Subject: self-driving floor scrubber for car parks

Hello,

We make cleaning machines and sell them to firms that look after car parks and large halls. Their night crews are short of people. We would like to offer a floor scrubber that washes and dries by itself, and that also takes a standing driver for awkward corners. We expect to sell 300 a year.

It should scrub 750 mm wide at 1 m/s or more and leave the floor dry behind it, in bends too. Along a right-hand wall, the scrubbed strip should end no more than 150 mm from the wall. It has to carry 125 kg of water, clean and dirty together, and work for 4 hours on a charge. Our docks give 24 V and 50 A. The machine may draw 2000 W at most.

Working by itself, it must pass a 1.1 m gate and park in a bay 1.55 m deep. Because of the goods lifts it may weigh 500 kg without water and driver. The sites are wet and gritty, with 50 mm speed humps. The ramps between decks rise 8 degrees, and it should climb them with full tanks, with or without the driver. Allow 1200 N for the driver wherever he stands, and a pull of 300 N on whatever he steers with.

People walk about while it works. It must stop when it runs into something, and no single failed switch may keep it going. IEC 63327 applies. The crews carry no tools, so they must be able to change the scrubbing brushes by hand.

We can pay 16,000 euros a machine, with the tooling spread over the first 600.

Please tell us how you would build it.

Kind regards

**Design reasoning**

## What the sites ask of one machine

I set a design mass of 400 kg. With 125 kg of water and a 1200 N driver, that makes 647 kg.

- **Ramp, alone:** 525 kg × 9.81 × sin 8° = 717 N. Rolling at 2 % adds 102 N, so 819 N.
- **Ramp, with driver:** 1010 N by the same sum.
- **Energy:** a 24 V, 240 Ah battery holds 5760 Wh, or 1440 W over 4 hours.

## Layout: the blades must follow the brushes

| Question | Taken | Alternative, sized | Why it loses |
|---|---|---|---|
| Brushes and squeegee | All on one steered, driven front unit | Brushes fixed ahead, blade fixed behind the rear wheels | In a 1 m bend their tracks part by about 450 mm; on the front unit, by about 20 |
| Driver's place | Folding platform | Fixed platform | 1.8 m long; the bay is 1.55 m |
| Battery | Lithium iron phosphate, 64 kg | Lead at 35 Wh/kg, 165 kg | Brings the machine to 501 kg |
| Deck lift | Parallel links, 230 mm | Single arm, 230 mm | Tilts the deck 15° over 60 mm of lift |
| Tank | Folded 304, 2.5 mm | Polyethylene | Some 200 times less stiff, so about 15 mm thick for equal stiffness under vacuum |
| Large covers | Vacuum formed | Injection moulded | An assumed 80,000 euro mould costs 133 euros a machine over 600, and there are nine covers |

The result is a tricycle. The battery lies low, just ahead of the axle of two free rear wheels, and the tank stands higher and further forward, partly over the front unit.

## The front unit

Three 270 mm discs stand at 0 and ±240 mm across, so they scrub 2 × (240 + 135) = 750 mm and overlap by 30. The rear blade is 962 wide. The steering axis stands 50 mm right of the body's middle, so the blade's end reaches 227 mm beyond the side panel on the wall side and 127 on the other.

The bought wheel drive gives 34 N m rated and 100 peak. On a 105 mm radius that is 324 and 952 N.

Steering goes through a 70:1 gearhead and an 80:20 gear pair, for 152 N m rated. Turning the 75 mm tyre on the spot, with half the gross weight on it, takes about 0.7 × 3170 × 0.075 / 4 = 42 N m. Brush and blade drag come on top. A sealed crossed-roller bearing carries the overhang. At 138° a screw on the ring gear meets a stop, 3° past the working range.

The bumper's rollers sweep a radius of about 483 mm, and the battery box begins 496 behind the axis. As the deck rises it also moves forward by 2 mm, so about 12 mm stay free.

## Lifting 60 mm over a hump

I estimate the deck at 46 kg. At the top of its travel the lever ratio is 1.78, so the rod pushes 46 × 9.81 × 1.78 = 800 N of its rated 1500. Lowered, the deck floats on its brushes. A rope lifts the squeegee, estimated at 15 kg or 147 N, with a 750 N actuator.

If the deck's weight rests evenly on the discs, each carries 150 N. At a friction of 0.25 and a mean radius of 0.11 m that is 4.1 N m, against 4.5 rated. Rough dry concrete will need more, so the friction has to be measured before the motors are settled.

## Water and vacuum

Up to the rim of its mouths the tank holds about 78 L clean and 52 L dirty. The filter housings stand in the clean side and take about 4 L of that. The dirty side works under 18 kPa, so a divider and two open frames brace its walls.

## Where the driver stands and pulls

At the end of the tread the driver stands 373 mm from the pivot: 1200 × 0.373 = 448 N m. With three quarters of it on one side, the 48 mm deep channel sees 336,000 × 38.5 / 88,900 = 145 MPa. On the plate's bare edge, 433 mm out, it would be 169. The heel bears under the battery tray about 39 mm from the pivot, so one 16 mm pin takes 9.5 kN, or 47 MPa in shear. Two hydraulic dampers catch a platform that is let go.

A 300 N pull at the hand wheel's middle acts 146 mm above the mast's feet. That is 44 N m over 80 mm, or 275 N on each of two M5 screws. Sideways at the rim's top, 73 mm higher, it is about 610 N.

Even if the rear wheels carried all 647 kg, their 25 mm axles would see 3170 × 27 / 1534 = 56 MPa.

## Making 300 a year

| Pieces | Material | Process | What it asks of the shape |
|---|---|---|---|
| Chassis, body, fork, links | S235 | Laser, brake, weld, powder coat | Flat blanks; bearing seat and pivot seats machined after welding |
| Platform's channel | S355MC, 5 mm | Laser, brake, powder coat | One flat blank, bends of 6 mm inside radius |
| Tank | 304 | Laser, brake, TIG | Edges that the welder can reach |
| Deck, squeegee | 304 | Laser, rolling, weld, powder coat | Rims of constant curve |
| Nose, panels, console, deck and platform covers, bumper | ABS, 3 mm | Vacuum forming, routing, drilling | Draft, round edges |
| Fascia, scanner hood, caps, hinge covers | ABS | Injection moulding | Even walls, draft |
| Mast halves; grit trays | PA6-GF30; PP | Injection moulding | The same |
| Ring gear, pinion | 42CrMo4 | Turning, hobbing, hardening | Straight teeth |
| Neck; axles; bushes | 6061; C45; phosphor bronze | Turning | Round forms |
| Blades, skirts | Natural rubber | Die cutting | Flat strips, curved in place |

Motors, actuators, pumps, sensors, wheels and battery are bought.

## Leads that twist, and a stop on two channels

The suction hose, six cables and a water tube pass through the neck's 82 mm bore. The cables and the tube hang from a saddle on the tank and twist freely down to the fork; the hose twists beside them. A partition keeps the drain hoses and the vacuum motor away from the electronics.

Stop button, bumper switch, presence pedal and platform switch each reach a safety controller on two channels. It opens two contactors in series, which cuts the drives and lets the wheel's brake close.

## Assembly and service

The welded chassis takes battery, platform and rear wheels first. The front unit is built aside and bolted up under the slewing bearing. Tank, electronics, body, mast, lid, nose and side panels follow.

Magnets hold the brushes, and two knobs release the squeegee. The filters lie under the lid, and the drain hoses behind the rear door.

## Check against the brief

- **750 mm scrubbed:** met.
- **1 m/s:** met, 1.1 at the drive's rated speed.
- **Dry in bends:** to be tested. The blade reaches 106 mm past the brushes on each side, less the thickness of a contact edge.
- **150 mm from the wall:** to be tested. It is 106 with the squeegee's end at the wall, which leaves 44 for steering errors, since a touch there will stop the machine.
- **125 kg of water:** to be tested by filling; I count about 126 L to the rims, but the float ball stops the vacuum a litre or so before that. If it falls short, the ball's seat must go higher.
- **4 hours:** to be tested. Brushes, vacuum, pumps and electronics are rated at about 1320 W in all, which leaves 120 W for driving. Rolling alone takes about 100 at 1 m/s, so the drives must hold the brushes and the vacuum to 85 % of their rated power, which frees another 160. At 4.1 N m the discs then turn at 0.85 × 4.5 / 4.1 = 93 % of their rated speed.
- **Docks, 24 V and 50 A:** not shown. The contacts are rated for it, but a 24 V lithium iron phosphate battery needs about 28 V to fill. Please tell me your docks' charging voltage; if it stays at 24 V, the machine needs a step-up charger, which isn't in the model yet.
- **2000 W:** to be tested. All ratings add up to about 1990 W before the rear wheels get motors, so the traction peak is only for driving with the brushes and vacuum off.
- **Gate and bay:** met, 962 wide and about 1397 long.
- **500 kg:** to be weighed; the design mass is 400.
- **50 mm humps:** to be tested. There are 56 mm under the charging contacts and about 60 under the raised brushes, but a steep hump may ask more pull than the drive has, so I need your humps' profile to size the driven rear wheels.
- **8° ramp, alone:** to be tested. 819 N of the 952 N peak is needed, so motor heat and wet grip decide. The driven rear wheels must relieve both.
- **8° ramp, driver and full tanks:** missed, 1010 N against 952. With half the machine's 5150 N on it, less 1200 × 482 / 797 = 726 N for a driver 482 mm behind the rear axle, the front wheel would need a grip of at least 1010 / 1850 = 0.55, too much in the wet. The rear wheels must be driven and braked too, so that all three give over 1010 N for a whole ramp, within the 2000 W.
- **Driver's 1200 N:** to be tested. Channel and pins hold by calculation; the tray's welds need a proof load. At the bare edge, S235 would leave the channel only 235 / 169 = 1.4 to yield, under the usual 1.5, so it is S355MC, which folds as tightly and gives 2.1. With all his weight on one side at the tread's end it is 194 MPa, or 1.8.
- **300 N on the hand wheel:** to be tested. The screws are lightly loaded; the mast needs a proof pull.
- **Stopping on contact:** missed at the sides and in reverse. The sensing bumper and its rollers span about 820 mm and the blade 962, so what stands beside the bumper or behind the machine must be seen by the sensors. Monitored contact edges must cover the squeegee's ends and the body's sides and rear, the rear one live only with the platform folded, because of the driver's shins. The squeegee must be shorter by their thickness, to keep the 44 mm at the wall.
- **Single failures, IEC 63327:** missed at the bumper, where one air switch serves both channels; the same kind of edge must replace it and its tube, and a trial must show that it bends round the bumper's corners, at a radius of about 104 mm. The rest is to be tested.
- **Brushes by hand:** met for the three scrubbing discs, 45 mm high under a deck that lifts 60; the two roller brushes behind them need tools. If you count those too, their drives must come off by hand.
- **Wet, gritty sites:** missed so far. The deck's motors are sealed, but the bay's air vents need filters and the rear wheels' 6205 bearings need seals, which the model lacks.
- **16,000 euros:** not costed. Formed covers, folded sheet and bought drives serve it. A priced parts list, tooling included, has to show it before release.

I accept some weak spots, except the bumper's travel and the rollers, which stay open:

- The bumper's travel is short, so the sensors must slow the machine first. A safety-rated scanner on two channels must do this, with a larger safety controller; the stopping distance has to be measured.
- The discs have no gimbals, and the squeegee does not break away.
- Blade bands and rollers need tools.
- Sonars, radars and screen are glued in.
- The tank does not tip for cleaning.
- The deck actuator's pivot stays clamped to about 1100 N, but a stall would give 2000, so the brush drive limits its current to what 950 N takes. The lift needs 800.

The model that follows still lacks the contact edges, the shorter squeegee, the safety-rated scanner with its controller, the driven rear wheels, the vents' filters and the wheel bearings' seals. I won't release it for building until the edges and the scanner are in, because people could be hurt. The driven rear wheels hold it up too, since you need the ramps and it must not slide on them.

design.py (build123d, millimetres) builds the pieces and their assembly, and ends with product, the parts list, where each made piece names the folder of its shop programs. Its other words: bodies: what moves as one, the first standing still; joins: how the copies of a body hold; joints: a tree, each at 0 in the pose drawn; stops: copies that meet at the end of a range; loops: pins that close a linkage; couples: gears, screws, belts and cables; followers: pushed along until they touch; rolls: how it runs on the floor; cables: drawn only; order: each copy with the way it comes from, and how far; show: about six seconds of the product at work; along: threaded on before the wire is fixed; carries: the load of its use; yearly: how many are made in a year; spec: the ratings, loads, sizes and flows of such a product; drives: what moves each axis; tools: tool points with their payload. Part 1 of 6:

FILE: design.py
"""Autonomous floor scrubber with a swivelling three-disc deck, 750 mm scrubbing width."""

import math
from collections import namedtuple
from functools import cache

from build123d import *

# x runs rearward from the steering axis, y to the machine's right from the body's middle, z up.
# Pieces of the front unit are drawn about the steering axis; repeated pieces about their own seat.

ADD, CUT, COMMON = Mode.ADD, Mode.SUBTRACT, Mode.INTERSECT
SIDES = (-1, 1)  # left, right
UP, DOWN, FRONT, REAR, LEFT, RIGHT = (0, 0, 1), (0, 0, -1), (-1, 0, 0), (1, 0, 0), (0, -1, 0), (0, 1, 0)


def sin(angle):
    return math.sin(math.radians(angle))


def cos(angle):
    return math.cos(math.radians(angle))


def tan(angle):
    return math.tan(math.radians(angle))


def frame(at, z, x=None):
    """The place whose origin is at and whose z axis points along z."""
    return Location(Plane(origin=at, z_dir=z, x_dir=x or (RIGHT if abs(Vector(z).normalized().X) > 0.99 else Vector(REAR) - Vector(z).normalized() * Vector(z).normalized().X)))


def spot(place, x=0, y=0, z=0):
    """A point of that place, in the coordinates around it."""
    return (place * Pos(x, y, z)).position


def way(place, x=0, y=0, z=1):
    """A direction of that place, in the coordinates around it."""
    return spot(place, x, y, z) - place.position


def circle_of(d, count, first=0):
    """The points of a bolt circle."""
    return [(d / 2 * cos(first + 360 * k / count), d / 2 * sin(first + 360 * k / count)) for k in range(count)]


def grid(u, v):
    """The four corners of a u by v hole pattern."""
    return [(a * u / 2, b * v / 2) for a in SIDES for b in SIDES]


def both(half):
    """An outline that is symmetric about its first axis, from the corners on one side."""
    return [*half, *((c[0], -c[1], *c[2:]) for c in reversed(half) if c[1])]


def across(half):
    """An outline that is symmetric about its second axis, from the corners on one side."""
    return [*half, *((-c[0], *c[1:]) for c in reversed(half) if c[0])]


# ---------------------------------------------------------------- sizes: covers
WALL, FILLET = 3, 1.5  # formed and moulded covers, and the inside corners of the moulded ones
HALF_WIDTH, PANEL_IN, PANEL_OUT = 282, 283, 304
SLOPE, LID_FRONT = 26.5, (30, 0, 981)
TOP = Pos(*LID_FRONT) * Rot(0, -SLOPE, 0)  # the sloping top: x runs up the lid from its front edge
NOSE_FOOT, NOSE_LEAN, NOSE_BOTTOM, NOSE_END = (-263, 0, 536), 18, 534, 29
FACE = Pos(*NOSE_FOOT) * Rot(0, NOSE_LEAN - 90, 0)  # the nose's flat front: x runs up it, z out of it
CHEEK_FOOT, CHEEK_WAY = (-263, 100, 536), (-1, 0.9, 0.24)
CHEEK_COVERS = [frame((CHEEK_FOOT[0] + CHEEK_WAY[1] * (256 - CHEEK_FOOT[1]) + CHEEK_WAY[2] * (860 - CHEEK_FOOT[2]), s * 256, 860), (-1, s * CHEEK_WAY[1], CHEEK_WAY[2]), (CHEEK_WAY[2], 0, 1)) for s in SIDES]
NOSE_WINDOWS = [(150, 236, 72), (312, 350, 62)]  # from, to, half width: behind the tilted and the level camera
FASCIA = [(7, 14), (79, 36), (370, 17)]  # the fascia's front, up the nose's face and out of it
FASCIA_TOP, FASCIA_PROUD, FASCIA_HALVES = 459, 11, (106, 140, 104)
FASCIA_RECESS, FASCIA_BOSSES, LEVEL_CAMERA = [(105, 34.3), (180, -5), (203, 28)], [(x, s * 66) for x in (48, 268) for s in SIDES], 331
PANEL = [(389, 1138, 8), (-1, 917, 50), (-100, 525, 40), (668, 502, 60), (800, 1023, 8)]
SCOOP = [(220, 981), (398, 1088), (498, 1063), (605, 869)]  # the flared recess under the side camera
SCOOP_DEPTH, SIDE_RADAR, RADAR_FACE = 17, (1, 595), (90, 72)
SCOOP_TILT = math.degrees(math.atan2(SCOOP[1][1] - SCOOP[2][1], SCOOP[2][0] - SCOOP[1][0]))
SIDE_WINDOW = ((SCOOP[1][0] + SCOOP[2][0]) / 2 - 8.5 * sin(SCOOP_TILT), (SCOOP[1][1] + SCOOP[2][1]) / 2 - 8.5 * cos(SCOOP_TILT))
PANEL_BOSSES, BOSS_LENGTH, SIDE_LEAD = [(80, 600), (80, 900), (640, 610), (730, 960)], 23, (762, 1000)
PANEL_DRAFT, PANEL_SLIDE, PANEL_SCREW = 4, 12, (289.5, 605)  # it slides forward on to its studs, and one screw in its rear edge keeps it there
PANEL_VENTS, VENT_Y, VENT_CUTTER = [(1, 819, 729), (1, 716, 627), (3, 647, 787), (3, 792, 940)], (289, 295), 25  # edge, from and to which height
CONSOLE_TILT, CONSOLE_LENGTH, CONSOLE_HEIGHT, CONSOLE_FLAT, CONSOLE_BEVEL = 15.5, 426, 111, 239, 47.5
CONSOLE = Pos(389, 0, 1140) * Rot(0, CONSOLE_TILT, 0)
DESK = CONSOLE * Pos(0, 0, CONSOLE_HEIGHT)
CONSOLE_BACK = CONSOLE * frame((CONSOLE_LENGTH, 0, 0), (cos(2), 0, sin(2)), (-sin(2), 0, cos(2)))  # x runs up its rear face
HANDLES = [CONSOLE * Pos(265, s * CONSOLE_FLAT, CONSOLE_HEIGHT) * Rot(-s * CONSOLE_BEVEL, 0, 0) * Pos(0, s * 40, 0) for s in SIDES]
HANDLE_PITCH, SCREEN_AT, SCREEN = 130, 298, (170, 262)
STOP_AT, KEY_AT, BUTTONS_AT, SWITCH_HOLE = (345, -172), (240, -172), [(170, 173), (240, 173), (310, 173)], 22.3  # IEC 60947-5-1, 22 mm
CONSOLE_CABLE_HOLES = [CONSOLE * Pos(x, 0, x) * Rot(0, -45, 0) for x in (28, 62)]
CONSOLE_FRONT, CONSOLE_SCREW, CONSOLE_VENTS = CONSOLE * Rot(0, -45, 0), (99, 255), [(74, 128), (142, 200)]  # x runs up its front face

# ---------------------------------------------------------------- sizes: chassis
SIDE_T, PLATE_T, WEB_T, FRONT_BAR_T = 4, 8, 8, 6
EDGE_BREAK = 0.3  # on the large sheet pieces whose cut edges a hand meets, brushed in the flat
INNER = HALF_WIDTH - SIDE_T
FRAME_FRONT, FRAME_BOTTOM, PLATE_TOP, STEP_X, BOX_TOP = -125, 494, 531, 660, 581
PLATE_BOTTOM = PLATE_TOP - PLATE_T
BOX_FRONT, BOX_REAR, BOX_FLOOR, WEB_Y = 496, 930, 70, 208
FLOOR = [(BOX_FRONT, PLATE_BOTTOM), (BOX_FRONT, 157), (669, BOX_FLOOR), (BOX_REAR - SIDE_T, BOX_FLOOR)]
RAILS_Y, RAIL, RAIL_FRONT = (-90, 190), (40, 50, 3), 140
HARNESS_WAY, ENTRY_T = (781, 817, 22, 200), 6  # through the box's top, shut by a plate with a sealing insert for each lead
ENTRIES = {  # x, y and the lead's diameter
    "hub": (790, 31, 9), "pump supply": (790, 48, 8), "pump signal": (790, 62, 4), "bumper": (790, 74, 5), "deck signal": (790, 88, 7), "deck minus": (790, 103, 8), "deck plus": (790, 119, 8),
    "wheel signal": (790, 135, 7), "wheel power": (790, 154, 13), "steering": (790, 183, 10),
    "plus": (808, 32, 10), "presence": (808, 50, 4), "sonars": (808, 61, 3), "pedal": (808, 72, 4), "minus": (808, 97, 10), "platform": (808, 120, 4), "key": (808, 176, 4)}
PARTITION_Y, KERB_H, FLOOR_DRAIN = 0, 8, (700, -255)  # the bay's wet side drains into the left wheel's well
PLATE_HOLES = [(260, -155), (260, 60), (262, 150), (450, -126), (128, 0)]  # for tubes and leads
REAR_HOLES = [(s * y, z) for s in SIDES for y, z in ((245, 242), (260, 242), (252, 91))]
AXLE_X, WHEEL_D, WHEEL_W, WHEEL_Y = 797, 252, 60, 232
AXLES = [frame((AXLE_X, s * WEB_Y, WHEEL_D / 2), (0, s, 0)) for s in SIDES]  # z runs outward from the web's inner face
HUB_Z = WHEEL_Y - WEB_Y
BEARING_Z, AXLE_END = (HUB_Z + 3, HUB_Z + 34), HUB_Z + 54  # two 6205
CLIP_D, CLIP_Z = 23.9, (BEARING_Z[1] + 15, BEARING_Z[1] + 16.3)  # DIN 471, 25 x 1.2
TRAY_Z, TRAY_T, TRAY_END, BULKHEAD_X = 153, 8, 876, 850
ISOLATOR, PLATFORM_SWITCH = (frame((BULKHEAD_X + 3, y, z), REAR) for y, z in ((0, 420), (120, 510)))  # behind the folded platform
BATTERY_SIZE, BATTERY_X = (280, 390, 355), 660
BATTERY = Pos(BATTERY_X, 0, TRAY_Z + TRAY_T)
BATTERY_POLES, CHARGE_SOCKET, KEY_SOCKET, TRAY_LEADS = [(97, 295), (147, 295)], (0, 140), (176, 325), [(834, 0), (837, 60)]  # the last for the dock and the platform
PLATFORM_X, PLATFORM_T, PLATFORM_HALF, PLATFORM_Z, PLATFORM_DEPTH = 880, 5, 207, (79, 560), 48
PLATFORM_PIVOT, PIN_D, PIN_SCREWS = (906, 127), 16, [(0, s * 13) for s in SIDES]  # folded down, its heel bears under the battery's tray
PLATFORM_PINS = [frame((PLATFORM_PIVOT[0], s * (WEB_Y + WEB_T), PLATFORM_PIVOT[1]), (0, s, 0)) for s in SIDES]
DAMPERS, DAMPER_D, DAMPER_PITCH, DAMPER_STROKE = [Pos(TRAY_END - 12, s * 182, TRAY_Z) for s in SIDES], 12, 1, 10  # screwed into the tray, they catch the heel of a platform that is let go
PLATFORM = frame((PLATFORM_X, 0, 0), REAR, UP)  # x runs up the folded platform, z rearward
PLATFORM_BOSSES, PLATFORM_GAP, PLATFORM_HOLES = [(215, 0), (410, 0)], (142, 140), [(15, (487, 184)), (24, (195, 180))]
PEDALS = [PLATFORM * Pos(300, y, 0) * Rot(180, 0, 0) for y in (95, -95)]  # presence on the left, drive on the right
PEDAL_SIZE, PEDAL_HINGE, PEDAL_TRAVEL, PEDAL_LEAD = (164, 90), (62, 9), 6, (-40, 0)
PLATFORM_COVER = (146, 522, 177, 50)  # bottom, top, half width, height of its ridge
PLATFORM_LEAD = PLATFORM * frame((PLATFORM_COVER[0] + (PLATFORM_PIVOT[0] - PLATFORM_X - PLATFORM_T) / 10, 20, PLATFORM_PIVOT[0] - PLATFORM_X), (-1, 0, 0.1), UP)  # over the pivots' axis

# ---------------------------------------------------------------- sizes: body, lid and tank
BODY_T, BODY_Y, SKIN_T, BODY_TABS, TAB_Z = 3, 275, 2, (205, 330, 455), 486
TONGUE_HALF, TONGUE, LID_HALF, LID_R = 80, 72, 282.5, 6
HINGE_X, HINGE_Y, HINGE_HOLES = 346, 162, [(24, -11), (24, 11)]
LID_HINGES = [TOP * Pos(HINGE_X, s * HINGE_Y, 0) for s in SIDES]
ROOF_T, ROOF_END, BEAM_T, LID_RANGE = 2.5, 520, 8, 75
STAY_FOOT, STAY_HEAD, STAY_Y = Vector(215, 0, -215), Vector(235, 0, -20), 241.5  # the lid's stay, in the clean side of the tank
STAY, STAY_LENGTH = TOP * frame(STAY_FOOT + (0, STAY_Y - 4.5, 0), RIGHT, STAY_HEAD - STAY_FOOT), (STAY_HEAD - STAY_FOOT).length
STAY_STROKE = math.ceil((spot(Pos(HINGE_X, 0, 0) * Rot(0, LID_RANGE, 0), STAY_HEAD.X - HINGE_X, 0, STAY_HEAD.Z) - STAY_FOOT).length - STAY_LENGTH)
NOSE_TABS = [(12, 860), (12, 680)]  # behind the side panels
ROOF_HOLES = [((TOP.inverse() * at).position.X, 0) for at in CONSOLE_CABLE_HOLES]
HINGE_COVERS, COVER_RIBS, RIB_SCREW = [TOP * Pos(HINGE_X + 26, s * 198, 0) for s in SIDES], [(-17, 9), (18, 39)], 64
GASKET_T, GASKET_W, LID_RIB = 10, 10, (3, 30)  # soft sponge, squeezed by a quarter; the rib holds the lid's front corners down on it
POCKET, POCKET_SIZE = TOP * Pos(70, 0, 0), (48, 86)
BACK_KNEE, BACK_LEAN, BACK_TOP, BACK_SHOULDER, BACK_FLAT = (937, 0, 670), 12, 447, 376, 222
BACK = frame(BACK_KNEE, (cos(BACK_LEAN), 0, sin(BACK_LEAN)), (-sin(BACK_LEAN), 0, cos(BACK_LEAN)))  # x runs up the rear wall
DOORWAY, DOOR_SET_IN, LATCH_GRIP = (319, 195), 24, 10.3
DOORWAY_DEPTH = DOOR_SET_IN + LATCH_GRIP - 0.3 + SKIN_T
DOOR = BACK * Pos(-42, 0, -DOOR_SET_IN) * Rot(0, 0, 180)  # on its hinge line
JAMBS, SILL_T = [BACK * Pos(DOORWAY[0] / 2 + 3, 0, 0) * Rot(0, 0, 90 - s * 90) for s in SIDES], 5
DOOR_HINGES, DOOR_LENGTH, DOOR_RANGE = [DOOR * Pos(0, s * 88, 0) for s in SIDES], 356, 150  # it hangs down, clear of the drain hoses
HOOK, HOOK_D, HOOK_R, HOOK_LEGS = DOOR * Pos(-112, -189, 0), 5, 7.5, (18, 23, 24)
LATCHES = [TOP * Pos(-27, 0, -SKIN_T), DOOR * Pos(22 - DOOR_LENGTH, 0, -SKIN_T) * Rot(0, 0, 180), PLATFORM * Pos(540, 0, 0)]  # lid, door, platform
REAR_CAMERA, REAR_LAMP = DOOR * Pos(-236, 0, 0), BACK * Pos(404, 0, 0)
TANK_T, TANK_X, TANK_HALF, TANK_FLOOR, TANK_TOP, TANK_DEPTH, DIVIDER_Y = 2.5, (52, 650), 268, 571, 1112, 9.5, -54
TANK_MOUTHS = [(40, 290, -256, DIVIDER_Y - 9), (40, 290, DIVIDER_Y + 9, 256)]
RUNNER_Y, RUNNER, RUNNER_WALL, RUNNER_X = 226, 40, 5, (125, 645)
BAFFLES_X, HOLDER_Z = (365, 490), 880  # open frames brace the waste side against the vacuum and let a jet reach its rear
SUMPS, SUMP_TUBE = [Pos(x, y, 500) for x, y in ((466, -176), (190, 120))], (38, 1.5, TANK_FLOOR + TANK_T - 500)  # clean-outs, flush with the floor of each side
SADDLE, SADDLE_TUBE = frame((TANK_X[0], -17, 740), FRONT), (76, 2, 64)  # the leads to the front unit hang from it, tied on
PIPE_D, PIPE_WALL, PIPE_R, PIPE_LEGS = 38, 1.5, 76, (75, 60)  # takes the 38 mm suction hose
DRAIN_STUB, SUCTION_STUB = (25, PIPE_WALL, 45), (PIPE_D, PIPE_WALL, 66)  # diameter, wall, length
ELBOWS = [Pos(TANK_X[0] - 10, -88, 930) * Rot(0, 0, 180) * Rot(-30, 0, 0), Pos(TANK_X[1] + 10, -165, 1060)]  # waste inlet, vacuum outlet
RISER_BEND, RISER_LEGS = 60, (38, 70)  # lifts the inlet's mouth over the level of 50 L
RISER = Pos(spot(ELBOWS[0], -PIPE_LEGS[0])) * Rot(50, 0, 0)
RISER_KNEE = Pos(RISER_LEGS[0] + PIPE_R * tan(RISER_BEND / 2), 0, 0) * Rot(0, 90 - RISER_BEND, 0)
RISER_MOUTH = RISER_KNEE * Pos(0, 0, PIPE_R * tan(RISER_BEND / 2) + RISER_LEGS[1])
SHUT_OFF, BALL_D, BALL_SEAT, BALL_LIFT = ELBOWS[1] * Pos(-PIPE_LEGS[0] - 34, 0, 0), 50, (35, -52), 28  # shuts the vacuum off just above full
DRAIN_PATH, DRAIN_BEND = [(0, 15), (0, 232), (394, 154), (394, 42), (54, 42)], 50  # up and rearward from the stub: 1 m, stowed in a loop
DRAINS = [frame((TANK_X[1] - TANK_T, y, 606), REAR, UP) for y in (-76, -22)]
OUTLETS = [Pos(*p, TANK_FLOOR + TANK_T) for p in PLATE_HOLES[:3]]  # from the waste side, from the clean side, to the filters
GROMMET_HOLE = 12
GROMMETS = [frame((TANK_X[1], DIVIDER_Y + s * 37, 1070), REAR) for s in SIDES]
SHELF_Z, SHELF_T, FILTERS_AT = 615, 4, [(152, 40), (152, 175)]  # 30 and 50 micron
FILTERS = [Pos(*p, SHELF_Z) for p in FILTERS_AT]
FLOATS = [Pos(250, DIVIDER_Y + s * (TANK_T / 2 + 36), 1020) * Rot(0, 0, s * 90) for s in SIDES]
VACUUM = Pos(TANK_X[1] + 10 + PIPE_R, -165, BOX_TOP)
VACUUM_FEET, MOUNT_H, EXHAUST_Z = grid(116, 120), 20, 655
SILENCER, SILENCER_D, SILENCER_SPIGOT = Pos(860, -247, BOX_TOP), 48, 33  # takes the exhaust down into the left wheel's well
PUMPS = [frame((x, 55, PLATE_BOTTOM), DOWN, RIGHT) for x in (335, 442)]  # solution, recycling
PUMP_PORT = (-55, 18, 80)
VALVE, DOSER, SPOT_LAMP = (frame((x, y, PLATE_BOTTOM), DOWN, REAR) for x, y in ((190, 0), (425, -225), (322, -236)))
DETERGENT_LENGTH, DETERGENT_TUBE = 200, (60, 120, 2)  # 1.3 L on the tank's front, filled under the lid's tongue
DETERGENT = Pos(TANK_X[0] - DETERGENT_TUBE[0] / 2, 20, 860) * Rot(0, 0, 90)
DETERGENT_PORTS = [Pos(38, 6, 60), frame((182, -14, -60), DOWN)]  # filler, outlet
DOCK = frame((893, 0, BOX_FLOOR), DOWN, RIGHT)
FAN, FAN_SIZE, FAN_HOLES = Pos(872, 160, BOX_TOP), 92, grid(82.5, 82.5)  # draws air in at the side panels' vents and blows it out round the platform

# ---------------------------------------------------------------- sizes: mast and electrics
LIDAR_X, LIDAR_D, LIDAR_Z, BEACON_Z = 358, 103, (1191, 1274), 1312
BEACON = Pos(LIDAR_X, 0, BEACON_Z)
MAST_D, MAST_HALF, MAST_NECK_X, MAST_COLLARS, MAST_WALL, MAST_DRAFT = 112, 37.5, 388, ((1187, 1217), (1268, 1296)), 3.5, 0.6
MAST_TIES, MAST_FILLET = [(437, 1277), (439, 1232)], MAST_WALL / 2  # the fillet rounds the mast's inside corners
COLUMN = Pos(537, 0, 1329) * Rot(0, 31, 0)  # the hand wheel's middle
HAND_WHEEL_D, HAND_RIM, COLUMN_SEAT, MAST_FEET = 310, 28, -85, [(x, s * 27) for x in (412, 492) for s in SIDES]
BAY_T, BAY_Y, BAY_TOP = 4, (8, 268), 1042
BAY = frame((668, 0, 0), REAR, RIGHT)  # the dry bay's panel: x across, y up
UNITS = {  # middle, then width, height and depth
    "Safety controller": ((38, 968), (52, 110, 70)), "Computer": ((166, 968), (200, 110, 62)), "Router": ((58, 840), (70, 90, 32)),
    "Vacuum drive": ((40, 730), (56, 76, 70)), "Traction drive": ((102, 730), (56, 76, 70)), "Steering drive": ((164, 730), (56, 76, 70)), "Converter": ((232, 730), (70, 56, 36)),
    "Fuse block": ((76, 634), (128, 56, 45)), "Contactor": ((176, 634), (52, 56, 70))}
ROW_PITCH, CONTACTORS = 22, [BAY * Pos(x, 0, 0) for x in (0, 60)]
BOARD_SIZE, BOARD_T, BOARD_HOLES, STANDOFF = (140, 96), 1.6, grid(130, 86), 10
BOARD = BAY * Pos(180, 840, STANDOFF - BAY_T)
IMU = Pos(-90, -150, PLATE_TOP)
BOARD_PLUGS = [(15 * (k - 3.5), s * 30) for s in SIDES for k in range(8)]
BOX_HEIGHT, BOX_PORTS = 30, [(21 * (k - 2.5), s * 12) for k in range(6) for s in SIDES]

# ---------------------------------------------------------------- sizes: steering
AXIS_Y = 50  # the front unit stands right of the middle, to clean along the right-hand wall
SWIVEL, STEERING_RANGE = Pos(0, AXIS_Y, 0), 135
SLEW_BORE, SLEW_RACE, SLEW_D, SLEW_H, SLEW_CIRCLES = 90, 149, 210, 25, (112, 187)  # crossed roller ring RU148
SEAT_D, SEAT_T, SEAT_DEPTH = (164, 232), 12, 4  # a ring welded under the top plate and milled after welding
SEAT_Z, SEAT_LUGS = PLATE_BOTTOM - SEAT_T + SEAT_DEPTH, [(0, s * 118) for s in SIDES]
SLEW_Z = SEAT_Z - SLEW_H
SEAT_R = (SLEW_D + 0.15) / 2  # the slewing ring slides in, and its screws hold it
SPIGOT_R, SPIGOT_H, NECK_BORE = (SLEW_BORE - 0.2) / 2, 5, 82  # neck and ring gear are centred in the inner ring
MODULE, BACKLASH, RING_TEETH, PINION_TEETH, GEAR_Z, GEARHEAD = 2.5, 0.12, 80, 20, (535, 555), 70
PINION = Pos(0, AXIS_Y + MODULE * (RING_TEETH + PINION_TEETH) / 2, 0)
SERVO_Z, BRIDGE_T, SERVO_SHAFT, SERVO_PILOT = 565, 5, 20, 60
BRIDGE_LEG, BRIDGE_FOOT, DOWEL_D = 78, 98, 8
DOWELS = [(s * BRIDGE_FOOT, s * 15) for s in SIDES]  # with the pilot and the seat they fix the gears' centres
STOP_R, STOP_ANGLE = 84, STEERING_RANGE + 3  # a screw's head on the ring gear meets two horns of the bridge before the harness is overtwisted
NECK_D, COLLAR_D, COLLAR_Z, FLANGE_D, FLANGE_Z, NECK_PILOT = 160, 182, 468, 225, (432, 440), 104
NECK_BOLTS = [(102 * cos(a), 102 * sin(a)) for a in (0, 38, 142, 180, 218, 322)]

# ---------------------------------------------------------------- sizes: front unit, about the steering axis
FORK_TOP, FORK_IN, FORK_OUT, FORK_FRONT, FORK_REAR = 422, 85, 93, -75, 112
FORK_LEADS_Z, CHEEK_LEAD = (385, 386), (-20, 396)  # through its back, its brow and its cheeks
LEAD_BAR, LEAD_BAR_D = (-62, 270), 12  # the leads to the deck are tied to it, clear of the tyre
APRON_EDGE = [(-165, 262), (-80, 342)]
DRIVE_D, DRIVE_W, DRIVE_CAP = 210, 75, 84
DRIVE_BOLTS = [(58 * cos(a), DRIVE_D / 2 + 58 * sin(a)) for a in (-15, 30, 150, 195)]
BOOM, BOOM_HALF, BOOM_T = Pos(FORK_REAR + 6, 0, 418) * Rot(0, 18, 0), 22.2, 3
PULLEY_AT, PULLEY_R, ROPE_D, KEEPER_D = (290, -48), 20, 3, 5
PULLEY = BOOM * frame((PULLEY_AT[0], 0, PULLEY_AT[1]), RIGHT)
KEEPER = (PULLEY_AT[0] + 26 * sin(36), PULLEY_AT[1] + 26 * cos(36))  # keeps a slack rope in the groove
FLARES = [Pos(-50, 0, 0) * Rot(0, 0, 90 - s * 90) for s in SIDES]
LIFT, LINK_T, LINK_END, PIVOT_D, PAD_Y = 60, 6, 12, 14, 103
BUSH_FLANGE, BUSH_SPIGOT, TOWER_T, LINK_TUBE = 3, 2, 10, (22, 3, 2 * PAD_Y + 1)
DECK_SPARE, WIPER_SPARE = 10, 12  # spare stroke: it lets worn brushes down by 16, and the squeegee into a dip of 9
LINK_Y = PAD_Y + 0.5
PIVOTS_Z, DECK_PIVOT_X, DECK_LINK, WIPER_PIVOT_X, WIPER_LINK = (175, 215), 50, 230, 95, 200
FORK_PIVOTS = [(x, z) for x in (DECK_PIVOT_X, WIPER_PIVOT_X) for z in PIVOTS_Z]
DECK_SWING, WIPER_SWING = (math.degrees(math.asin(LIFT / 2 / link)) for link in (DECK_LINK, WIPER_LINK))
DECK_TOWER_X, WIPER_TOWER_X = DECK_PIVOT_X - DECK_LINK * cos(DECK_SWING), WIPER_PIVOT_X + WIPER_LINK * cos(WIPER_SWING)
DECK_LINKS = [frame((DECK_PIVOT_X, s * (LINK_Y + LINK_T / 2), z), RIGHT, (-cos(DECK_SWING), 0, -sin(DECK_SWING))) for s in SIDES for z in PIVOTS_Z]
WIPER_LINKS = [frame((WIPER_PIVOT_X, s * (LINK_Y + LINK_T / 2), z), RIGHT, (cos(WIPER_SWING), 0, -sin(WIPER_SWING))) for s in SIDES for z in PIVOTS_Z]
LEVER_KNEE, LEVER_TIP, TRUNNION, RAM_Y, RAM_W = (92, 290), (112, 355), (-72, 355), -126, 44
DECK_RAM = Pos(TRUNNION[0], RAM_Y, TRUNNION[1])
WIPER_RAM, WIPER_RAM_LENGTH = BOOM * Pos(56, 0, PULLEY_AT[1] + PULLEY_R), 130
DECK_Z, DECK_TOP = 66, 72
DISC_D, DISCS_AT, DISC_SHAFT, HUB_FACE = 270, [(-268, 0), (-120, -240), (-120, 240)], 16, 45  # 750 scrubbed
DISCS = [Pos(*p, 0) for p in DISCS_AT]
PEGS, MAGNETS_AT = circle_of(84, 3, 60), circle_of(80, 3)  # drive and hold a brush
RIM_R, RIM_T, SKIRT_T, BAND_T = 412, 4, 4, 2
SIDE_RIM_R = 143
RIM_FRONT, RIM_SIDE = ((0, 0), RIM_R - RIM_T, 51, 180), (SIDE_RIM_R - RIM_T, 42)  # centre, inside radius, half angle, heading
SIDE_RIMS = [Pos(*DISCS_AT[k], 0) * Rot(0, 0, s * 105) for k, s in ((1, -1), (2, 1))]
ROLLER_X, ROLLER_D, ROLLER_Y = 150, 64, (22, 280)
ROLLERS = [Pos(ROLLER_X, 0, ROLLER_D / 2) * Rot(0, 0, 90 - s * 90) for s in SIDES]
TRAYS, TRAY_POSTS = [Pos(206, s * sum(ROLLER_Y) / 2, DECK_Z) for s in SIDES], [(6, s * 90) for s in SIDES]
TRAY_DEPTH, TRAY_SILL, TRAY_DRAINS = 46, 22, [(-6, 40 * k) for k in range(-3, 4)]  # below the deck plate
NOZZLES = [Pos(x + 72 * cos(a), y + 72 * sin(a), DECK_TOP) for (x, y), a in zip(DISCS_AT, (0, 20, -20))]
WIPER_REAR, WIPER_FRONT = ((-308, 0), 656, 46.2), ((-430, 0), 735, 39.2)  # centre, inside radius and half angle of the beam's walls
BEAM_Z, WIPER_T, BLADE_T, STUB_X, KNOBS_AT, ROPE_X = (14, 46, 50), 4, 4, 328, [(294, -215), (294, 215)], spot(BOOM, PULLEY_AT[0], 0, PULLEY_AT[1]).X + PULLEY_R
CARRIER = [(413, 0), (413, 16, 8), (366, 34, 10), (335, 190, 60), (262, 335, 60), (122, 442, 20), (-28, 442, 15), (-48, 398, 15), (15, 340, 20), (205, 340, 30), (240, 290, 30), (240, 0)]
CASTERS = [Pos(x, s * y, DECK_Z) for x, y in ((50, 378), (254, 145)) for s in SIDES]
CASTER_D, CASTER_TRAIL, BLADE_FOLD = 35, 7, 3  # the blades fold back until the castors bear
CASTER_STEM, BLADE_H = (-12, 22), 52  # each castor is set between two nuts, for the blades' height and pitch
COVER_PLAN = [(-418, 0), (-404, 110), (-366, 200), (-305, 252), (-210, 308), (-90, 331), (35, 287), (110, 185), (132, 0)]
COVER_TOP, COVER_RIM, COVER_LIP, COVER_NOTCH = 265, 165, 174, 203
COVER_POSTS = [(x, s * y) for x, y in ((-112, 168), (22, 192)) for s in SIDES]
COVER_MOUTH = (-174, 152)  # the opening for the fork: its front edge and half width
COVER_STEPS = (-315, -73)  # where the notch over the wall rollers begins and ends
COVER_EYE = Pos(-354, 0, 225)
BUMPER_FRONT, BUMPER_R, BUMPER_HALF, BUMPER_CORNER, BUMPER_END, BUMPER_SEAM = -460, 520, 406, 120, -150, 120
BUMPER_TOP, BUMPER_BOTTOM, BUMPER_LEDGE, BUMPER_DRAFT, BOW_T = 163, 25, 75, 2.6, 6
BUMPER_CENTRE, BOW_TOP, BOW_INSET = (BUMPER_FRONT + BUMPER_R, 0), BUMPER_TOP - WALL, 26
BOW_POSTS = [(BUMPER_CENTRE[0] - 428 * cos(a), s * 428 * sin(a)) for s in SIDES for a in (12, 36)]
BUMPER_SWITCH, AIR_TUBE_D, BOBBIN_H = Pos(-366, 0, BOW_TOP - BOW_T), 20, 25  # the bumper floats on four bobbins, so that any touch squeezes the tube
BOBBINS = [SWIVEL * Pos(*at, BOW_TOP - BOW_T - BOBBIN_H) for at in BOW_POSTS]
BUMPER_NOTCH, DROP_LEADS = (-202, 92), [(BUMPER_CENTRE[0] - 468 * cos(42), s * 468 * sin(42)) for s in SIDES]
WALL_ROLLERS = [Pos(x, s * y, z) for x, y, z in ((-300, 328, BOW_TOP), (-195, 371, BOW_TOP), (0, 414, DECK_TOP), (95, 418, DECK_TOP)) for s in SIDES]
HOOD_CHIN, HOOD_TOP, SCANNER, SCANNER_HOLES = [(-319, 362), (-301, 328)], 420, Pos(-272, 0, 390) * Rot(0, -32, 0), [(8, s * 18) for s in SIDES]
HOOD_SIDES = [Pos(-200, s * 60, 381) * Rot(0, 0, s * 1.2) for s in SIDES]
PODS = [at * Pos(-6, s * 52, 30) for s, at in zip(SIDES, HOOD_SIDES)]
HOOD_BRACKETS = [Pos(0, 0, 364) * Rot(90 - s * 90, 0, 0) for s in SIDES]
MANIFOLD = Pos(-142, 50, DECK_TOP)
BOXES = [Pos(-20, -215, PLATE_TOP), frame((362, -160, PLATE_BOTTOM), DOWN), SWIVEL * Pos(-255, 150, DECK_TOP) * Rot(0, 0, 90)]  # nose, pumps, deck
BRUSH_DRIVE, DRIVE_HEIGHT, DRIVE_PORTS = Pos(-265, -150, DECK_TOP), 46, [(x, 26 * k) for x in (3, 33) for k in range(-2, 3)]
POD_BRACKETS = [at * Rot(0, 0, 90 - s * 90) for s, at in zip(SIDES, HOOD_SIDES)]


def on_bumper(angle, z):
    """A place on the bumper's face, that far round from straight ahead."""
    return Pos(*BUMPER_CENTRE, z) * Rot(0, 0, -angle) * Pos((z - BUMPER_BOTTOM) * tan(BUMPER_DRAFT) - BUMPER_R, 0, 0) * Rot(0, BUMPER_DRAFT - 90, 0)


def on_arc(centre, r, angle, z, outward=1):
    """A place on a rolled strip, facing away from its centre or toward it."""
    return frame((centre[0] + r * cos(angle), centre[1] + r * sin(angle), z), (outward * cos(angle), outward * sin(angle), 0), UP)


def on_panel_edge(edge, z, y=-PANEL_IN):
    """A place on that edge of a side panel, at that height; x runs outward along its drafted wall."""
    a, b = (Vector(x, 0, height) for x, height, _ in PANEL[edge:edge + 2])
    out, side = (b - a).normalized().cross(Vector(LEFT)), Vector(0, math.copysign(1, y), 0)
    at = a + (b - a) * ((z - a.Z) / (b - a).Z) + Vector(0, y, 0) - out * (abs(y) - PANEL_IN) * tan(PANEL_DRAFT)
    return frame(at, out * cos(PANEL_DRAFT) + side * sin(PANEL_DRAFT), side * cos(PANEL_DRAFT) - out * sin(PANEL_DRAFT))


def on_platform_cover(y):
    lean = math.degrees(math.atan(20 / 152))
    return PLATFORM * Pos(440, math.copysign(25, y), PLATFORM_COVER[3]) * Rot(-math.copysign(lean, y), 0, 0) * Pos(0, y - math.copysign(25, y), 0)


BUMPER_SONARS = [on_bumper(s * a, 136) for s in SIDES for a in (18.5, 21.2, 27.5, 30.2)]
PLATFORM_SONARS = [on_platform_cover(s * y) for s in SIDES for y in (92, 116)]
DROP_SENSORS = [on_bumper(s * a, 48) for s in SIDES for a in (18, 31, 43.2)]
PANEL_LUGS = [on_panel_edge(3, PANEL_SCREW[1], s * PANEL_SCREW[0]) for s in SIDES]
SONAR_D, DROP_D, DROP_TILT, GLUE_BED, CAMERA_GAP, CAMERA_EAR = 18, 14, 30, 0.4, 1, (46, -7, -9)
SIDE_CAMERAS = [frame((SIDE_WINDOW[0], s * (PANEL_OUT - 8.5), SIDE_WINDOW[1]), (-sin(SCOOP_TILT), s, -cos(SCOOP_TILT)), (cos(SCOOP_TILT), 0, -sin(SCOOP_TILT))) * Pos(0, 0, -WALL - CAMERA_GAP) for s in SIDES]
TILTED_CAMERA = FACE * frame(((FASCIA_RECESS[1][0] + FASCIA_RECESS[2][0]) / 2, 0, (FASCIA_RECESS[1][1] + FASCIA_RECESS[2][1]) / 2), (FASCIA_RECESS[1][1] - FASCIA_RECESS[2][1], 0, FASCIA_RECESS[2][0] - FASCIA_RECESS[1][0]), RIGHT) * Pos(0, 0, -WALL - CAMERA_GAP)
CAMERA_BRACKETS = [at * Pos(u * CAMERA_EAR[0], 0, CAMERA_EAR[2]) * Rot(0, 0, 90 + s * 90) for s, at in zip(SIDES, SIDE_CAMERAS) for u in SIDES]  # on the body's sides
FRONT_RADAR = FACE * frame((46, 0, FASCIA[0][1] + 39 * (FASCIA[1][1] - FASCIA[0][1]) / (FASCIA[1][0] - FASCIA[0][0])), (FASCIA[0][1] - FASCIA[1][1], 0, FASCIA[1][0] - FASCIA[0][0]), RIGHT)
HEAD_LAMP, NOSE_RADAR = TOP * Pos(-135, 0, FASCIA_PROUD), FACE * Pos(70, 0, 0)

# ---------------------------------------------------------------- screws
# Black stainless A2-70. All that have no lock nut carry a patch of thread lock.
PITCH = {3: 0.5, 4: 0.7, 5: 0.8, 6: 1, 8: 1.25}
CLEARANCE = {3: 3.4, 4: 4.5, 4.2: 4.5, 5: 5.5, 6: 6.6, 8: 9}
STANDARDS = {"Cap screw": "ISO4762", "Button screw": "ISO7380", "Tapping screw": "TAPPING"}
Fixing = namedtuple("Fixing", "screw body through into seats grip", defaults=(0,))


def seats(places, points=((0, 0),), z=0, flip=False):
    """Where screw heads bear: at those points of each place, heads toward its z, or away from it."""
    return [place * Pos(*p, z) * Rot(180 * flip, 0, 0) for place in (places if isinstance(places, list) else [places]) for p in points]


def flanks(y, points, outward=1, on=Location()):
    """Seats on both sides of the machine, at points in x and z."""
    return [on * frame((x, s * y, z), (0, s * outward, 0)) for s in SIDES for x, z in points]


def front(places):
    """Places of the front unit, in the machine's coordinates."""
    return [SWIVEL * place for place in places]


def ears(name):
    (x, y), (_, h, _) = UNITS[name]
    return seats(CONTACTORS if name == "Contactor" else BAY, [(x, y + s * (h / 2 + 6)) for s in SIDES], 3)


BUSH_LENGTH, LONG_BUSH, TRUNNION_FLANGE = BUSH_SPIGOT + LINK_T + 1 + BUSH_FLANGE, 32 + BUSH_FLANGE, 5
BUSH_FACE = PAD_Y - BUSH_SPIGOT + BUSH_LENGTH
WIPER_ANGLES = [s * a for s in SIDES for a in (0.18, 0.55, 0.92)]  # symmetric, so that a worn blade can be turned
FIXINGS = {
    "axles": Fixing("Button screw M8x16", "frame", ["Stub axle"], "Chassis web", seats(AXLES, circle_of(50, 4, 45), WEB_T + 8)),
    "wheel caps": Fixing("Button screw M8x16", "frame", ["Wheel cap"], "Stub axle", seats(AXLES, z=AXLE_END + 4)),
    "battery": Fixing("Cap screw M8x12", "frame", ["Battery"], "Battery tray", seats(BATTERY, [(BATTERY_SIZE[0] / 2 + 14, s * 150) for s in SIDES], 4)),
    "bulkhead": Fixing("Button screw M6x10", "frame", ["Bulkhead"], "Chassis web", flanks(WEB_Y - 3, [(BULKHEAD_X + 17, z) for z in (215, 495)], -1)),
    "isolator": Fixing("Button screw M5x10", "frame", ["Bulkhead"], "Isolator", seats(ISOLATOR, [(s * 34, 0) for s in SIDES]), 3),
    "platform pins": Fixing("Button screw M5x12", "frame", ["Platform pin"], "Chassis web", seats(PLATFORM_PINS, PIN_SCREWS, 5)),
    "pedals": Fixing("Button screw M5x10", "platform", ["Pedal base"], "Platform", seats(PEDALS, [(s * (PEDAL_SIZE[0] / 2 - 7), 0) for s in SIDES], 4)),
    "platform cover": Fixing("Button screw M5x16", "platform", ["Platform"], "Platform post", seats(PLATFORM, PLATFORM_BOSSES, flip=True)),
    "dock": Fixing("Cap screw M4x10", "frame", ["Dock contacts"], "Chassis floor", seats(DOCK, [(s * 72, 0) for s in SIDES], 6)),
    "fan": Fixing("Cap screw M4x30", "frame", ["Fan"], "Box top", seats(FAN, FAN_HOLES, 25)),
    "entry plate": Fixing("Cap screw M4x10", "frame", ["Entry plate"], "Box top", seats(Location(), [(x, y) for x in (HARNESS_WAY[0] + 4, HARNESS_WAY[1] - 4) for y in (HARNESS_WAY[2] - 6.5, HARNESS_WAY[3] + 4.5)], BOX_TOP + ENTRY_T)),
    "silencer": Fixing("Cap screw M4x8", "frame", ["Silencer"], "Box top", seats(SILENCER, [(s * 38, 0) for s in SIDES], 3)),
    "slewing ring": Fixing("Cap screw M8x25", "frame", ["Slewing ring outer"], "Bearing seat", seats(SWIVEL, circle_of(SLEW_CIRCLES[1], 12, 15), SLEW_Z + 8, True)),
    "ring gear": Fixing("Cap screw M8x80", "swivel", ["Ring gear", "Slewing ring inner"], "Neck", seats(SWIVEL, circle_of(SLEW_CIRCLES[0], 12, 15), GEAR_Z[1])),
    "steering stop": Fixing("Cap screw M8x20", "swivel", [], "Ring gear", seats(SWIVEL, [(0, -STOP_R)], GEAR_Z[1])),
    "neck": Fixing("Cap screw M8x16", "swivel", ["Neck"], "Fork crown", seats(SWIVEL, NECK_BOLTS, FLANGE_Z[1])),
    "bridge": Fixing("Cap screw M6x12", "frame", ["Servo bridge"], "Top plate", seats(PINION, [(s * BRIDGE_FOOT, y) for s in SIDES for y in (-30, 0, 30)], PLATE_TOP + BRIDGE_T)),
    "servo": Fixing("Cap screw M5x16", "frame", ["Steering servo"], "Servo bridge", seats(PINION, grid(71, 71), SERVO_Z + 10)),
    "pinion": Fixing("Button screw M6x16", "pinion", ["Shaft washer"], "Steering shaft", seats(PINION, z=GEAR_Z[0] - 5, flip=True), 3.5),
    "tank": Fixing("Cap screw M5x16", "frame", ["Top plate"], "Tank runner", seats(Location(), [(x, s * RUNNER_Y) for s in SIDES for x in (160, 260, 478)], PLATE_BOTTOM, True)),
    "filters": Fixing("Cap screw M4x10", "frame", ["Filter head"], "Filter shelf", seats(FILTERS, [(s * 66, 0) for s in SIDES], 5)),
    "vacuum": Fixing("Cap screw M6x12", "frame", ["Vacuum motor"], "Rubber mount", seats(VACUUM, VACUUM_FEET, MOUNT_H + 4), 4),
    "mounts": Fixing("Cap screw M6x12", "frame", ["Box top"], "Rubber mount", seats(VACUUM, VACUUM_FEET, -SIDE_T, True), 4),
    "pumps": Fixing("Cap screw M5x12", "frame", ["Pump"], "Top plate", seats(PUMPS, grid(70, 84), 4)),
    "valve": Fixing("Cap screw M5x10", "frame", ["Water valve"], "Top plate", seats(VALVE, [(0, s * 32) for s in SIDES], 3)),
    "doser": Fixing("Cap screw M5x10", "frame", ["Doser"], "Top plate", seats(DOSER, [(s * 28, 0) for s in SIDES], 3)),
    "spot lamp": Fixing("Cap screw M5x10", "frame", ["Projection lamp"], "Top plate", seats(SPOT_LAMP, [(s * 32, 0) for s in SIDES], 3)),
    "sensor hub": Fixing("Button screw M5x16", "frame", ["Top plate"], "Sensor hub", seats(BOXES[0], [(10, s * 15) for s in SIDES], -PLATE_T, True), PLATE_T),
    "pump box": Fixing("Button screw M5x16", "frame", ["Top plate"], "Junction box", seats(BOXES[1], [(10, s * 15) for s in SIDES], -PLATE_T, True), PLATE_T),
    "deck box": Fixing("Button screw M5x12", "deck", ["Deck plate"], "Junction box", seats(BOXES[2], [(10, s * 15) for s in SIDES], DECK_Z - DECK_TOP, True), DECK_TOP - DECK_Z),
    "brush drive": Fixing("Cap screw M5x10", "deck", ["Brush drive"], "Deck plate", seats(SWIVEL * BRUSH_DRIVE, [(15, s * 78) for s in SIDES], 4)),
    "manifold": Fixing("Cap screw M4x10", "deck", ["Manifold"], "Deck plate", seats(SWIVEL * MANIFOLD, [(0, s * 24) for s in SIDES], 4)),
    "imu": Fixing("Cap screw M4x10", "frame", ["Inertial unit"], "Top plate", seats(IMU, [(0, s * 26) for s in SIDES], 3)),
    "bay": Fixing("Cap screw M4x8", "frame", ["Bay panel"], "Box top", seats(Location(), [(690, y) for y in (18, 84, 176, 258)], BOX_TOP + BAY_T)),
    **{name: Fixing("Cap screw M4x8", "frame", [name], "Bay panel", ears(name)) for name in UNITS},
    "board": Fixing("Cap screw M3x6", "frame", [], "Standoff", seats(BOARD, BOARD_HOLES, BOARD_T)),
    "body": Fixing("Button screw M5x10", "frame", ["Chassis side", "Body side"], "Clinch nut", flanks(HALF_WIDTH, [(x, TAB_Z) for x in BODY_TABS]), HALF_WIDTH - BODY_Y),
    "nose": Fixing("Button screw M5x10", "frame", ["Nose", "Body side"], "Clinch nut", flanks(LID_HALF - 0.2, NOSE_TABS), LID_HALF - 0.2 - BODY_Y),
    "floats": Fixing("Cap screw M3x6", "frame", ["Float switch"], "Float bracket", seats(FLOATS, [(0, s * 18) for s in SIDES], 3)),
    "side panels": Fixing("Button screw M4x10", "frame", ["Side panel"], "Panel lug", PANEL_LUGS),
    "console": Fixing("Button screw M4x8", "frame", ["Console"], "Console bar", seats(CONSOLE_BACK, [(x, s * y) for x, y in ((96, 81), (14, 288)) for s in SIDES])),
    "console front": Fixing("Button screw M4x8", "frame", ["Console"], "Console lug", seats(CONSOLE_FRONT, [(CONSOLE_SCREW[0], s * CONSOLE_SCREW[1]) for s in SIDES])),
    "side cameras": Fixing("Button screw M3x6", "frame", ["Depth camera"], "Camera bracket", seats(SIDE_CAMERAS, [(s * CAMERA_EAR[0], 0) for s in SIDES], CAMERA_EAR[1])),
    "tilted camera": Fixing("Button screw M3x6", "frame", ["Depth camera"], "Camera bridge", seats(TILTED_CAMERA, [(s * CAMERA_EAR[0], 0) for s in SIDES], CAMERA_EAR[1])),
    "roof": Fixing("Button screw M6x20", "frame", ["Roof", "Hinge beam"], "Roof ledge", seats(HINGE_COVERS[0], [(s * 9, -42) for s in SIDES]) + seats(HINGE_COVERS[1], [(s * 9, 42) for s in SIDES])),
    "stay foot": Fixing("Cap screw M8x20", "frame", [], "Stay boss", [STAY * Pos(0, 0, 4.5 - BUSH_LENGTH) * Rot(180, 0, 0)]),
    "stay head": Fixing("Cap screw M8x20", "lid", [], "Stay lug", [STAY * Pos(STAY_LENGTH, 0, 4.5 - BUSH_LENGTH) * Rot(180, 0, 0)]),
    "handles": Fixing("Button screw M8x20", "frame", ["Body side", "Console"], "Grab handle", seats(HANDLES, [(s * HANDLE_PITCH / 2, 0) for s in SIDES], -WALL - BODY_T, True), 6),
    "lid hinges": Fixing("Button screw M5x12", "frame", ["Hinge leaf", "Roof"], "Hinge beam", seats(LID_HINGES, HINGE_HOLES, 2.5)),
    "hinge covers": Fixing("Button screw M4x12", "frame", ["Hinge cover", "Roof"], "Hinge beam", seats(HINGE_COVERS, [(sum(COVER_RIBS[0]) / 2, s * RIB_SCREW) for s in SIDES], 4)),
    "cover ribs": Fixing("Button screw M4x8", "frame", ["Hinge cover"], "Roof", seats(HINGE_COVERS, [(sum(COVER_RIBS[1]) / 2, s * RIB_SCREW) for s in SIDES], 4)),

    "door wings": Fixing("Button screw M4x6", "door", ["Rear door"], "Door hinge wing", seats(DOOR_HINGES, [(-14, 0), (-44, 0)]), SKIN_T),
    "door hinges": Fixing("Button screw M5x8", "frame", ["Hinge leaf"], "Door sill", seats(DOOR_HINGES, HINGE_HOLES, 2.5)),
    "rear camera": Fixing("Button screw M4x10", "door", ["Rear door"], "Rear camera", seats(REAR_CAMERA, [(0, s * 40) for s in SIDES], -SKIN_T, True), 2),
    "mast": Fixing("Button screw M5x20", "frame", ["Hinge beam", "Roof", "Mast"], "Insert", seats(TOP, MAST_FEET, -ROOF_T - BEAM_T, True), BEAM_T + ROOF_T + MAST_WALL + 0.35),
    "mast halves": Fixing("Button screw M5x12", "frame", ["Mast"], "Mast spacer", flanks(MAST_HALF, MAST_TIES)),
    "lidar": Fixing("Button screw M5x10", "frame", ["Mast"], "Lidar", seats(Location(), [(LIDAR_X - 10, s * 40) for s in SIDES], MAST_COLLARS[0][0] + 0.35, True), 3.7),
    "steering sensor": Fixing("Button screw M5x10", "frame", ["Steering sensor", "Mast"], "Insert", seats(COLUMN, grid(50, 54), COLUMN_SEAT + 3), 3 + MAST_WALL + 0.35),
    "hand wheel": Fixing("Cap screw M8x25", "hand wheel", ["Hand wheel"], "Steering spindle", seats(COLUMN, z=-22), 10),
    "hub cover": Fixing("Button screw M3x10", "hand wheel", ["Hub cover"], "Hand wheel", seats(COLUMN, circle_of(70, 6), 3), 3),
    "fascia": Fixing("Tapping screw 4.2x19", "frame", ["Nose bracket", "Nose"], "Fascia", seats(FACE, FASCIA_BOSSES, -2 * WALL, True)),
    "level camera": Fixing("Cap screw M3x6", "frame", ["Level camera"], "Nose bracket", seats(FACE, [(LEVEL_CAMERA, s * 56) for s in SIDES], -2 * WALL - 3, True)),
    "cheek covers": Fixing("Button screw M5x10", "frame", ["Cheek cover", "Nose"], "Insert", seats(CHEEK_COVERS, [(s * 42, 0) for s in SIDES], WALL), 2 * WALL),
    "nose floor": Fixing("Cap screw M3x6", "frame", ["Nose floor"], "Nose bracket", seats(Location(), [(x, s * 66) for x in (-232, -150) for s in SIDES], NOSE_BOTTOM + 1, True)),
    "nose bracket": Fixing("Button screw M6x10", "frame", ["Nose bracket"], "Front bar", [frame((FRAME_FRONT - 3, s * 58, 510), FRONT) for s in SIDES]),
    "wheel drive": Fixing("Cap screw M8x20", "swivel", ["Fork cheek"], "Wheel drive", flanks(FORK_OUT, DRIVE_BOLTS, on=SWIVEL), 8),
    "fork pivots": Fixing("Cap screw M8x20", "swivel", [], "Pivot pad", flanks(BUSH_FACE, FORK_PIVOTS, on=SWIVEL)),
    "deck pivots": Fixing("Cap screw M8x20", "deck", [], "Link tower", flanks(BUSH_FACE, [(DECK_TOWER_X, z - LIFT / 2) for z in PIVOTS_Z], on=SWIVEL)),
    "squeegee pivots": Fixing("Cap screw M8x20", "squeegee", [], "Link tower", flanks(BUSH_FACE, [(WIPER_TOWER_X, z - LIFT / 2) for z in PIVOTS_Z], on=SWIVEL)),
    "trunnion": Fixing("Cap screw M8x60", "swivel", [], "Actuator ear", [SWIVEL * frame((TRUNNION[0], -PAD_Y - RAM_W - 2 - TRUNNION_FLANGE, TRUNNION[1]), LEFT)]),
    "rod eye": Fixing("Button screw M8x50", "lift lever", ["Lift lever"], "Lock nut", [SWIVEL * frame((LEVER_TIP[0], -LINK_Y - LINK_T - LONG_BUSH, LEVER_TIP[1]), LEFT)], LONG_BUSH + LINK_T),
    "squeegee actuator": Fixing("Button screw M6x12", "swivel", ["Boom"], "Squeegee actuator", flanks(BOOM_HALF + BOOM_T, [(0, 0), (70, 0)], on=SWIVEL * WIPER_RAM), 3.2),
    "pulley": Fixing("Cap screw M8x60", "swivel", ["Boom"], "Lock nut", [SWIVEL * BOOM * frame((PULLEY_AT[0], -BOOM_HALF - BOOM_T, PULLEY_AT[1]), LEFT)], 2 * (BOOM_HALF + BOOM_T)),
    "disc motors": Fixing("Cap screw M6x12", "deck", ["Disc motor"], "Deck plate", seats(front(DISCS), circle_of(104, 4, 45), DECK_TOP + 6)),
    **{f"hub {k + 1}": Fixing("Button screw M6x16", f"disc {k + 1}", ["Shaft washer"], "Disc shaft", seats(at, z=HUB_FACE - 12, flip=True), 3.5) for k, at in enumerate(front(DISCS))},
    **{f"pegs {k + 1}": Fixing("Cap screw M6x10", f"disc {k + 1}", [], "Brush hub", seats(at, PEGS, HUB_FACE, True)) for k, at in enumerate(front(DISCS))},
    "roller hanger": Fixing("Cap screw M6x16", "deck", ["Deck plate"], "Roller hanger", seats(SWIVEL, [(ROLLER_X + s * 12, 0) for s in SIDES], DECK_TOP)),
    "roller drives": Fixing("Cap screw M6x12", "deck", ["Roller drive"], "Deck plate", seats(front(ROLLERS), [(s * 42, ROLLER_Y[1] + 12) for s in SIDES], DECK_TOP + 6 - ROLLER_D / 2)),
    "front skirt": Fixing("Button screw M4x10", "deck", ["Front skirt", "Front skirt band"], "Front rim", front([on_arc((0, 0), RIM_R + SKIRT_T + BAND_T, 180 + a, 52) for a in (-46, -23, 0, 23, 46)])),
    "side skirts": Fixing("Button screw M4x10", "deck", ["Side skirt", "Side skirt band"], "Side rim", front([at * on_arc((0, 0), SIDE_RIM_R + SKIRT_T + BAND_T, a, 52) for at in SIDE_RIMS for a in (-32, 0, 32)])),
    "rear blade": Fixing("Button screw M4x10", "squeegee", ["Rear band", "Rear blade"], "Beam rear wall", front([on_arc(WIPER_REAR[0], WIPER_REAR[1] + WIPER_T + BLADE_T + BAND_T, a * WIPER_REAR[2], BLADE_H / 2) for a in WIPER_ANGLES])),
    "front blade": Fixing("Button screw M4x10", "squeegee", ["Front band", "Front blade"], "Beam front wall", front([on_arc(WIPER_FRONT[0], WIPER_FRONT[1] - BLADE_T - BAND_T, -a * WIPER_FRONT[2], BLADE_H / 2, -1) for a in WIPER_ANGLES])),
    "bow": Fixing("Button screw M6x12", "deck", ["Bumper bow"], "Bobbin", seats(SWIVEL, BOW_POSTS, BOW_TOP), BOW_T),
    "bumper": Fixing("Button screw M6x10", "deck", ["Bumper"], "Bumper bow", seats(SWIVEL, [(BUMPER_CENTRE[0] - 472 * cos(a), s * 472 * sin(a)) for s in SIDES for a in (9, 19, 33)], BUMPER_TOP)),
    "bumper rollers": Fixing("Button screw M8x50", "deck", ["Bumper bow"], "Lock nut", seats(front(WALL_ROLLERS[:4]), z=LONG_BUSH), LONG_BUSH + BOW_T),
    "carrier rollers": Fixing("Button screw M8x50", "squeegee", ["Squeegee carrier"], "Lock nut", seats(front(WALL_ROLLERS[4:]), z=LONG_BUSH), LONG_BUSH + DECK_TOP - DECK_Z),
    "bumper switch": Fixing("Cap screw M4x10", "deck", ["Bumper switch"], "Bumper bow", seats(SWIVEL * BUMPER_SWITCH, [(0, s * 26) for s in SIDES], -3, True)),
    "deck cover": Fixing("Button screw M5x10", "deck", ["Deck cover"], "Cover post", seats(SWIVEL, COVER_POSTS, COVER_TOP)),
    "scanner": Fixing("Cap screw M3x10", "swivel", [], "Scanner", seats(SWIVEL * SCANNER, SCANNER_HOLES, -35 - WALL, True), WALL),
    "hood brackets": Fixing("Button screw M4x8", "swivel", ["Hood bracket"], "Fork brow", [SWIVEL * at * frame((FORK_FRONT - 8, y, 0), FRONT) for at in HOOD_BRACKETS for y in (18, 40)]),
    "pod brackets": Fixing("Button screw M4x10", "swivel", ["Pod bracket", "Scanner hood"], "Hood bracket", [SWIVEL * at * frame((s * 14, 3, -17), RIGHT) for at in POD_BRACKETS for s in SIDES]),
    "pods": Fixing("Cap screw M5x10", "swivel", ["Pod bracket"], "Lamp pod", seats(front(PODS), [(6, s * 12) for s in SIDES], -33, True), 3),
}
INSERTS, INSERT_D = [seat * Pos(0, 0, -f.grip) for f in FIXINGS.values() if f.into == "Insert" for seat in f.seats], 6.4  # pressed into the mast and the nose from inside
CABLE_BUSHES = [Pos(*TRAY_LEADS[1], TRAY_Z + TRAY_T), *flanks(BODY_Y, [SIDE_LEAD], -1),
                *front([frame((FORK_REAR, 0, FORK_LEADS_Z[0]), FRONT), frame((FORK_FRONT - 4, 0, FORK_LEADS_Z[1]), FRONT)]), PLATFORM_LEAD]
WIDE_BUSHES = [*seats(Location(), PLATE_HOLES, PLATE_TOP), *flanks(FORK_IN, [CHEEK_LEAD], -1, SWIVEL), Pos(*TRAY_LEADS[0], TRAY_Z + TRAY_T)]
BUSH_HOLE, WIDE_BUSH_HOLE = 16, 24
LIMITERS, LIMITER_D = FIXINGS["bumper"].seats, 8  # the screws tighten on these sleeves, not on the plastic


def screw_size(screw):
    """Diameter and length, from a screw's name."""
    return tuple(float(v) for v in screw.split()[-1].lstrip("M").split("x"))


# ---------------------------------------------------------------- features
def figure(corners):
    """A sketch of straight sides; a third number rounds that corner."""
    with BuildSketch() as s:
        Polygon(*(c[:2] for c in corners), align=None)
        for c in corners:
            if len(c) > 2 and c[2] > 0:
                fillet(s.vertices().sort_by_distance((c[0], c[1], 0))[0], c[2])
    return s.sketch


def oblong(u0, u1, v0, v1, r=0):
    """A sketch of a rectangle with round corners."""
    return figure([(u0, v0, r), (u1, v0, r), (u1, v1, r), (u0, v1, r)])


def discs(d, points=((0, 0),)):
    """A sketch of circles."""
    with BuildSketch() as s:
        with Locations(*points):
            Circle(d / 2)
    return s.sketch


def slot(length, width, at=(0, 0), angle=0):
    """A sketch of a slot with round ends."""
    with BuildSketch() as s:
        with Locations(at):
            SlotOverall(length, width, rotation=angle)
    return s.sketch


def bar_between(a, b, r, end=None):
    """A sketch of a bar with round ends about two points; its radius is r at the first and end at the second."""
    a, b, end = Vector(a), Vector(b), end or r
    along = (b - a).normalized()
    turn = math.degrees(math.acos((r - end) / (b - a).length))
    left, right = (along.rotate(Axis.Z, s * turn) for s in (1, -1))
    return Face(Wire([Edge.make_line(a + right * r, b + right * end), Edge.make_three_point_arc(b + right * end, b + along * end, b + left * end),
                      Edge.make_line(b + left * end, a + left * r), Edge.make_three_point_arc(a + left * r, a - along * r, a + right * r)]))


def pad(place, sketch, z0, z1, mode=ADD, taper=0):
    """Extrudes a sketch, or a list of corners, from z0 to z1 of that place."""
    sketch = figure(sketch) if isinstance(sketch, list) else sketch
    faces = [f if (f.normal_at().Z > 0) == (z1 > z0) else -f for f in sketch.faces()]
    extrude([place * Pos(0, 0, z0) * f for f in faces], abs(z1 - z0), taper=taper, mode=mode)


def prism(axis, a, b, sketch, mode=ADD):
    """Extrudes from a to b along x (a sketch in y, z), along y (in x, z) or along z (in x, y)."""
    plane, sign = {"x": (Plane.YZ, 1), "y": (Plane.XZ, -1), "z": (Plane.XY, 1)}[axis]
    pad(Location(plane), sketch, sign * a, sign * b, mode)


def block(x0, x1, y0, y1, z0, z1, r=0, mode=ADD):
    """A box, with its upright edges rounded."""
    prism("z", z0, z1, oblong(x0, x1, y0, y1, r), mode)


def rod(axis, a, b, d, *points, mode=ADD):
    """Cylinders from a to b along an axis."""
    prism(axis, a, b, discs(d, points or ((0, 0),)), mode)


def turned(corners, place=Location(), mode=ADD):
    """Revolves an outline in (radius, z) about the z axis of that place."""
    revolve([place * Location(Plane.XZ) * f for f in figure(corners).faces()], Axis(place.position, way(place)), mode=mode)
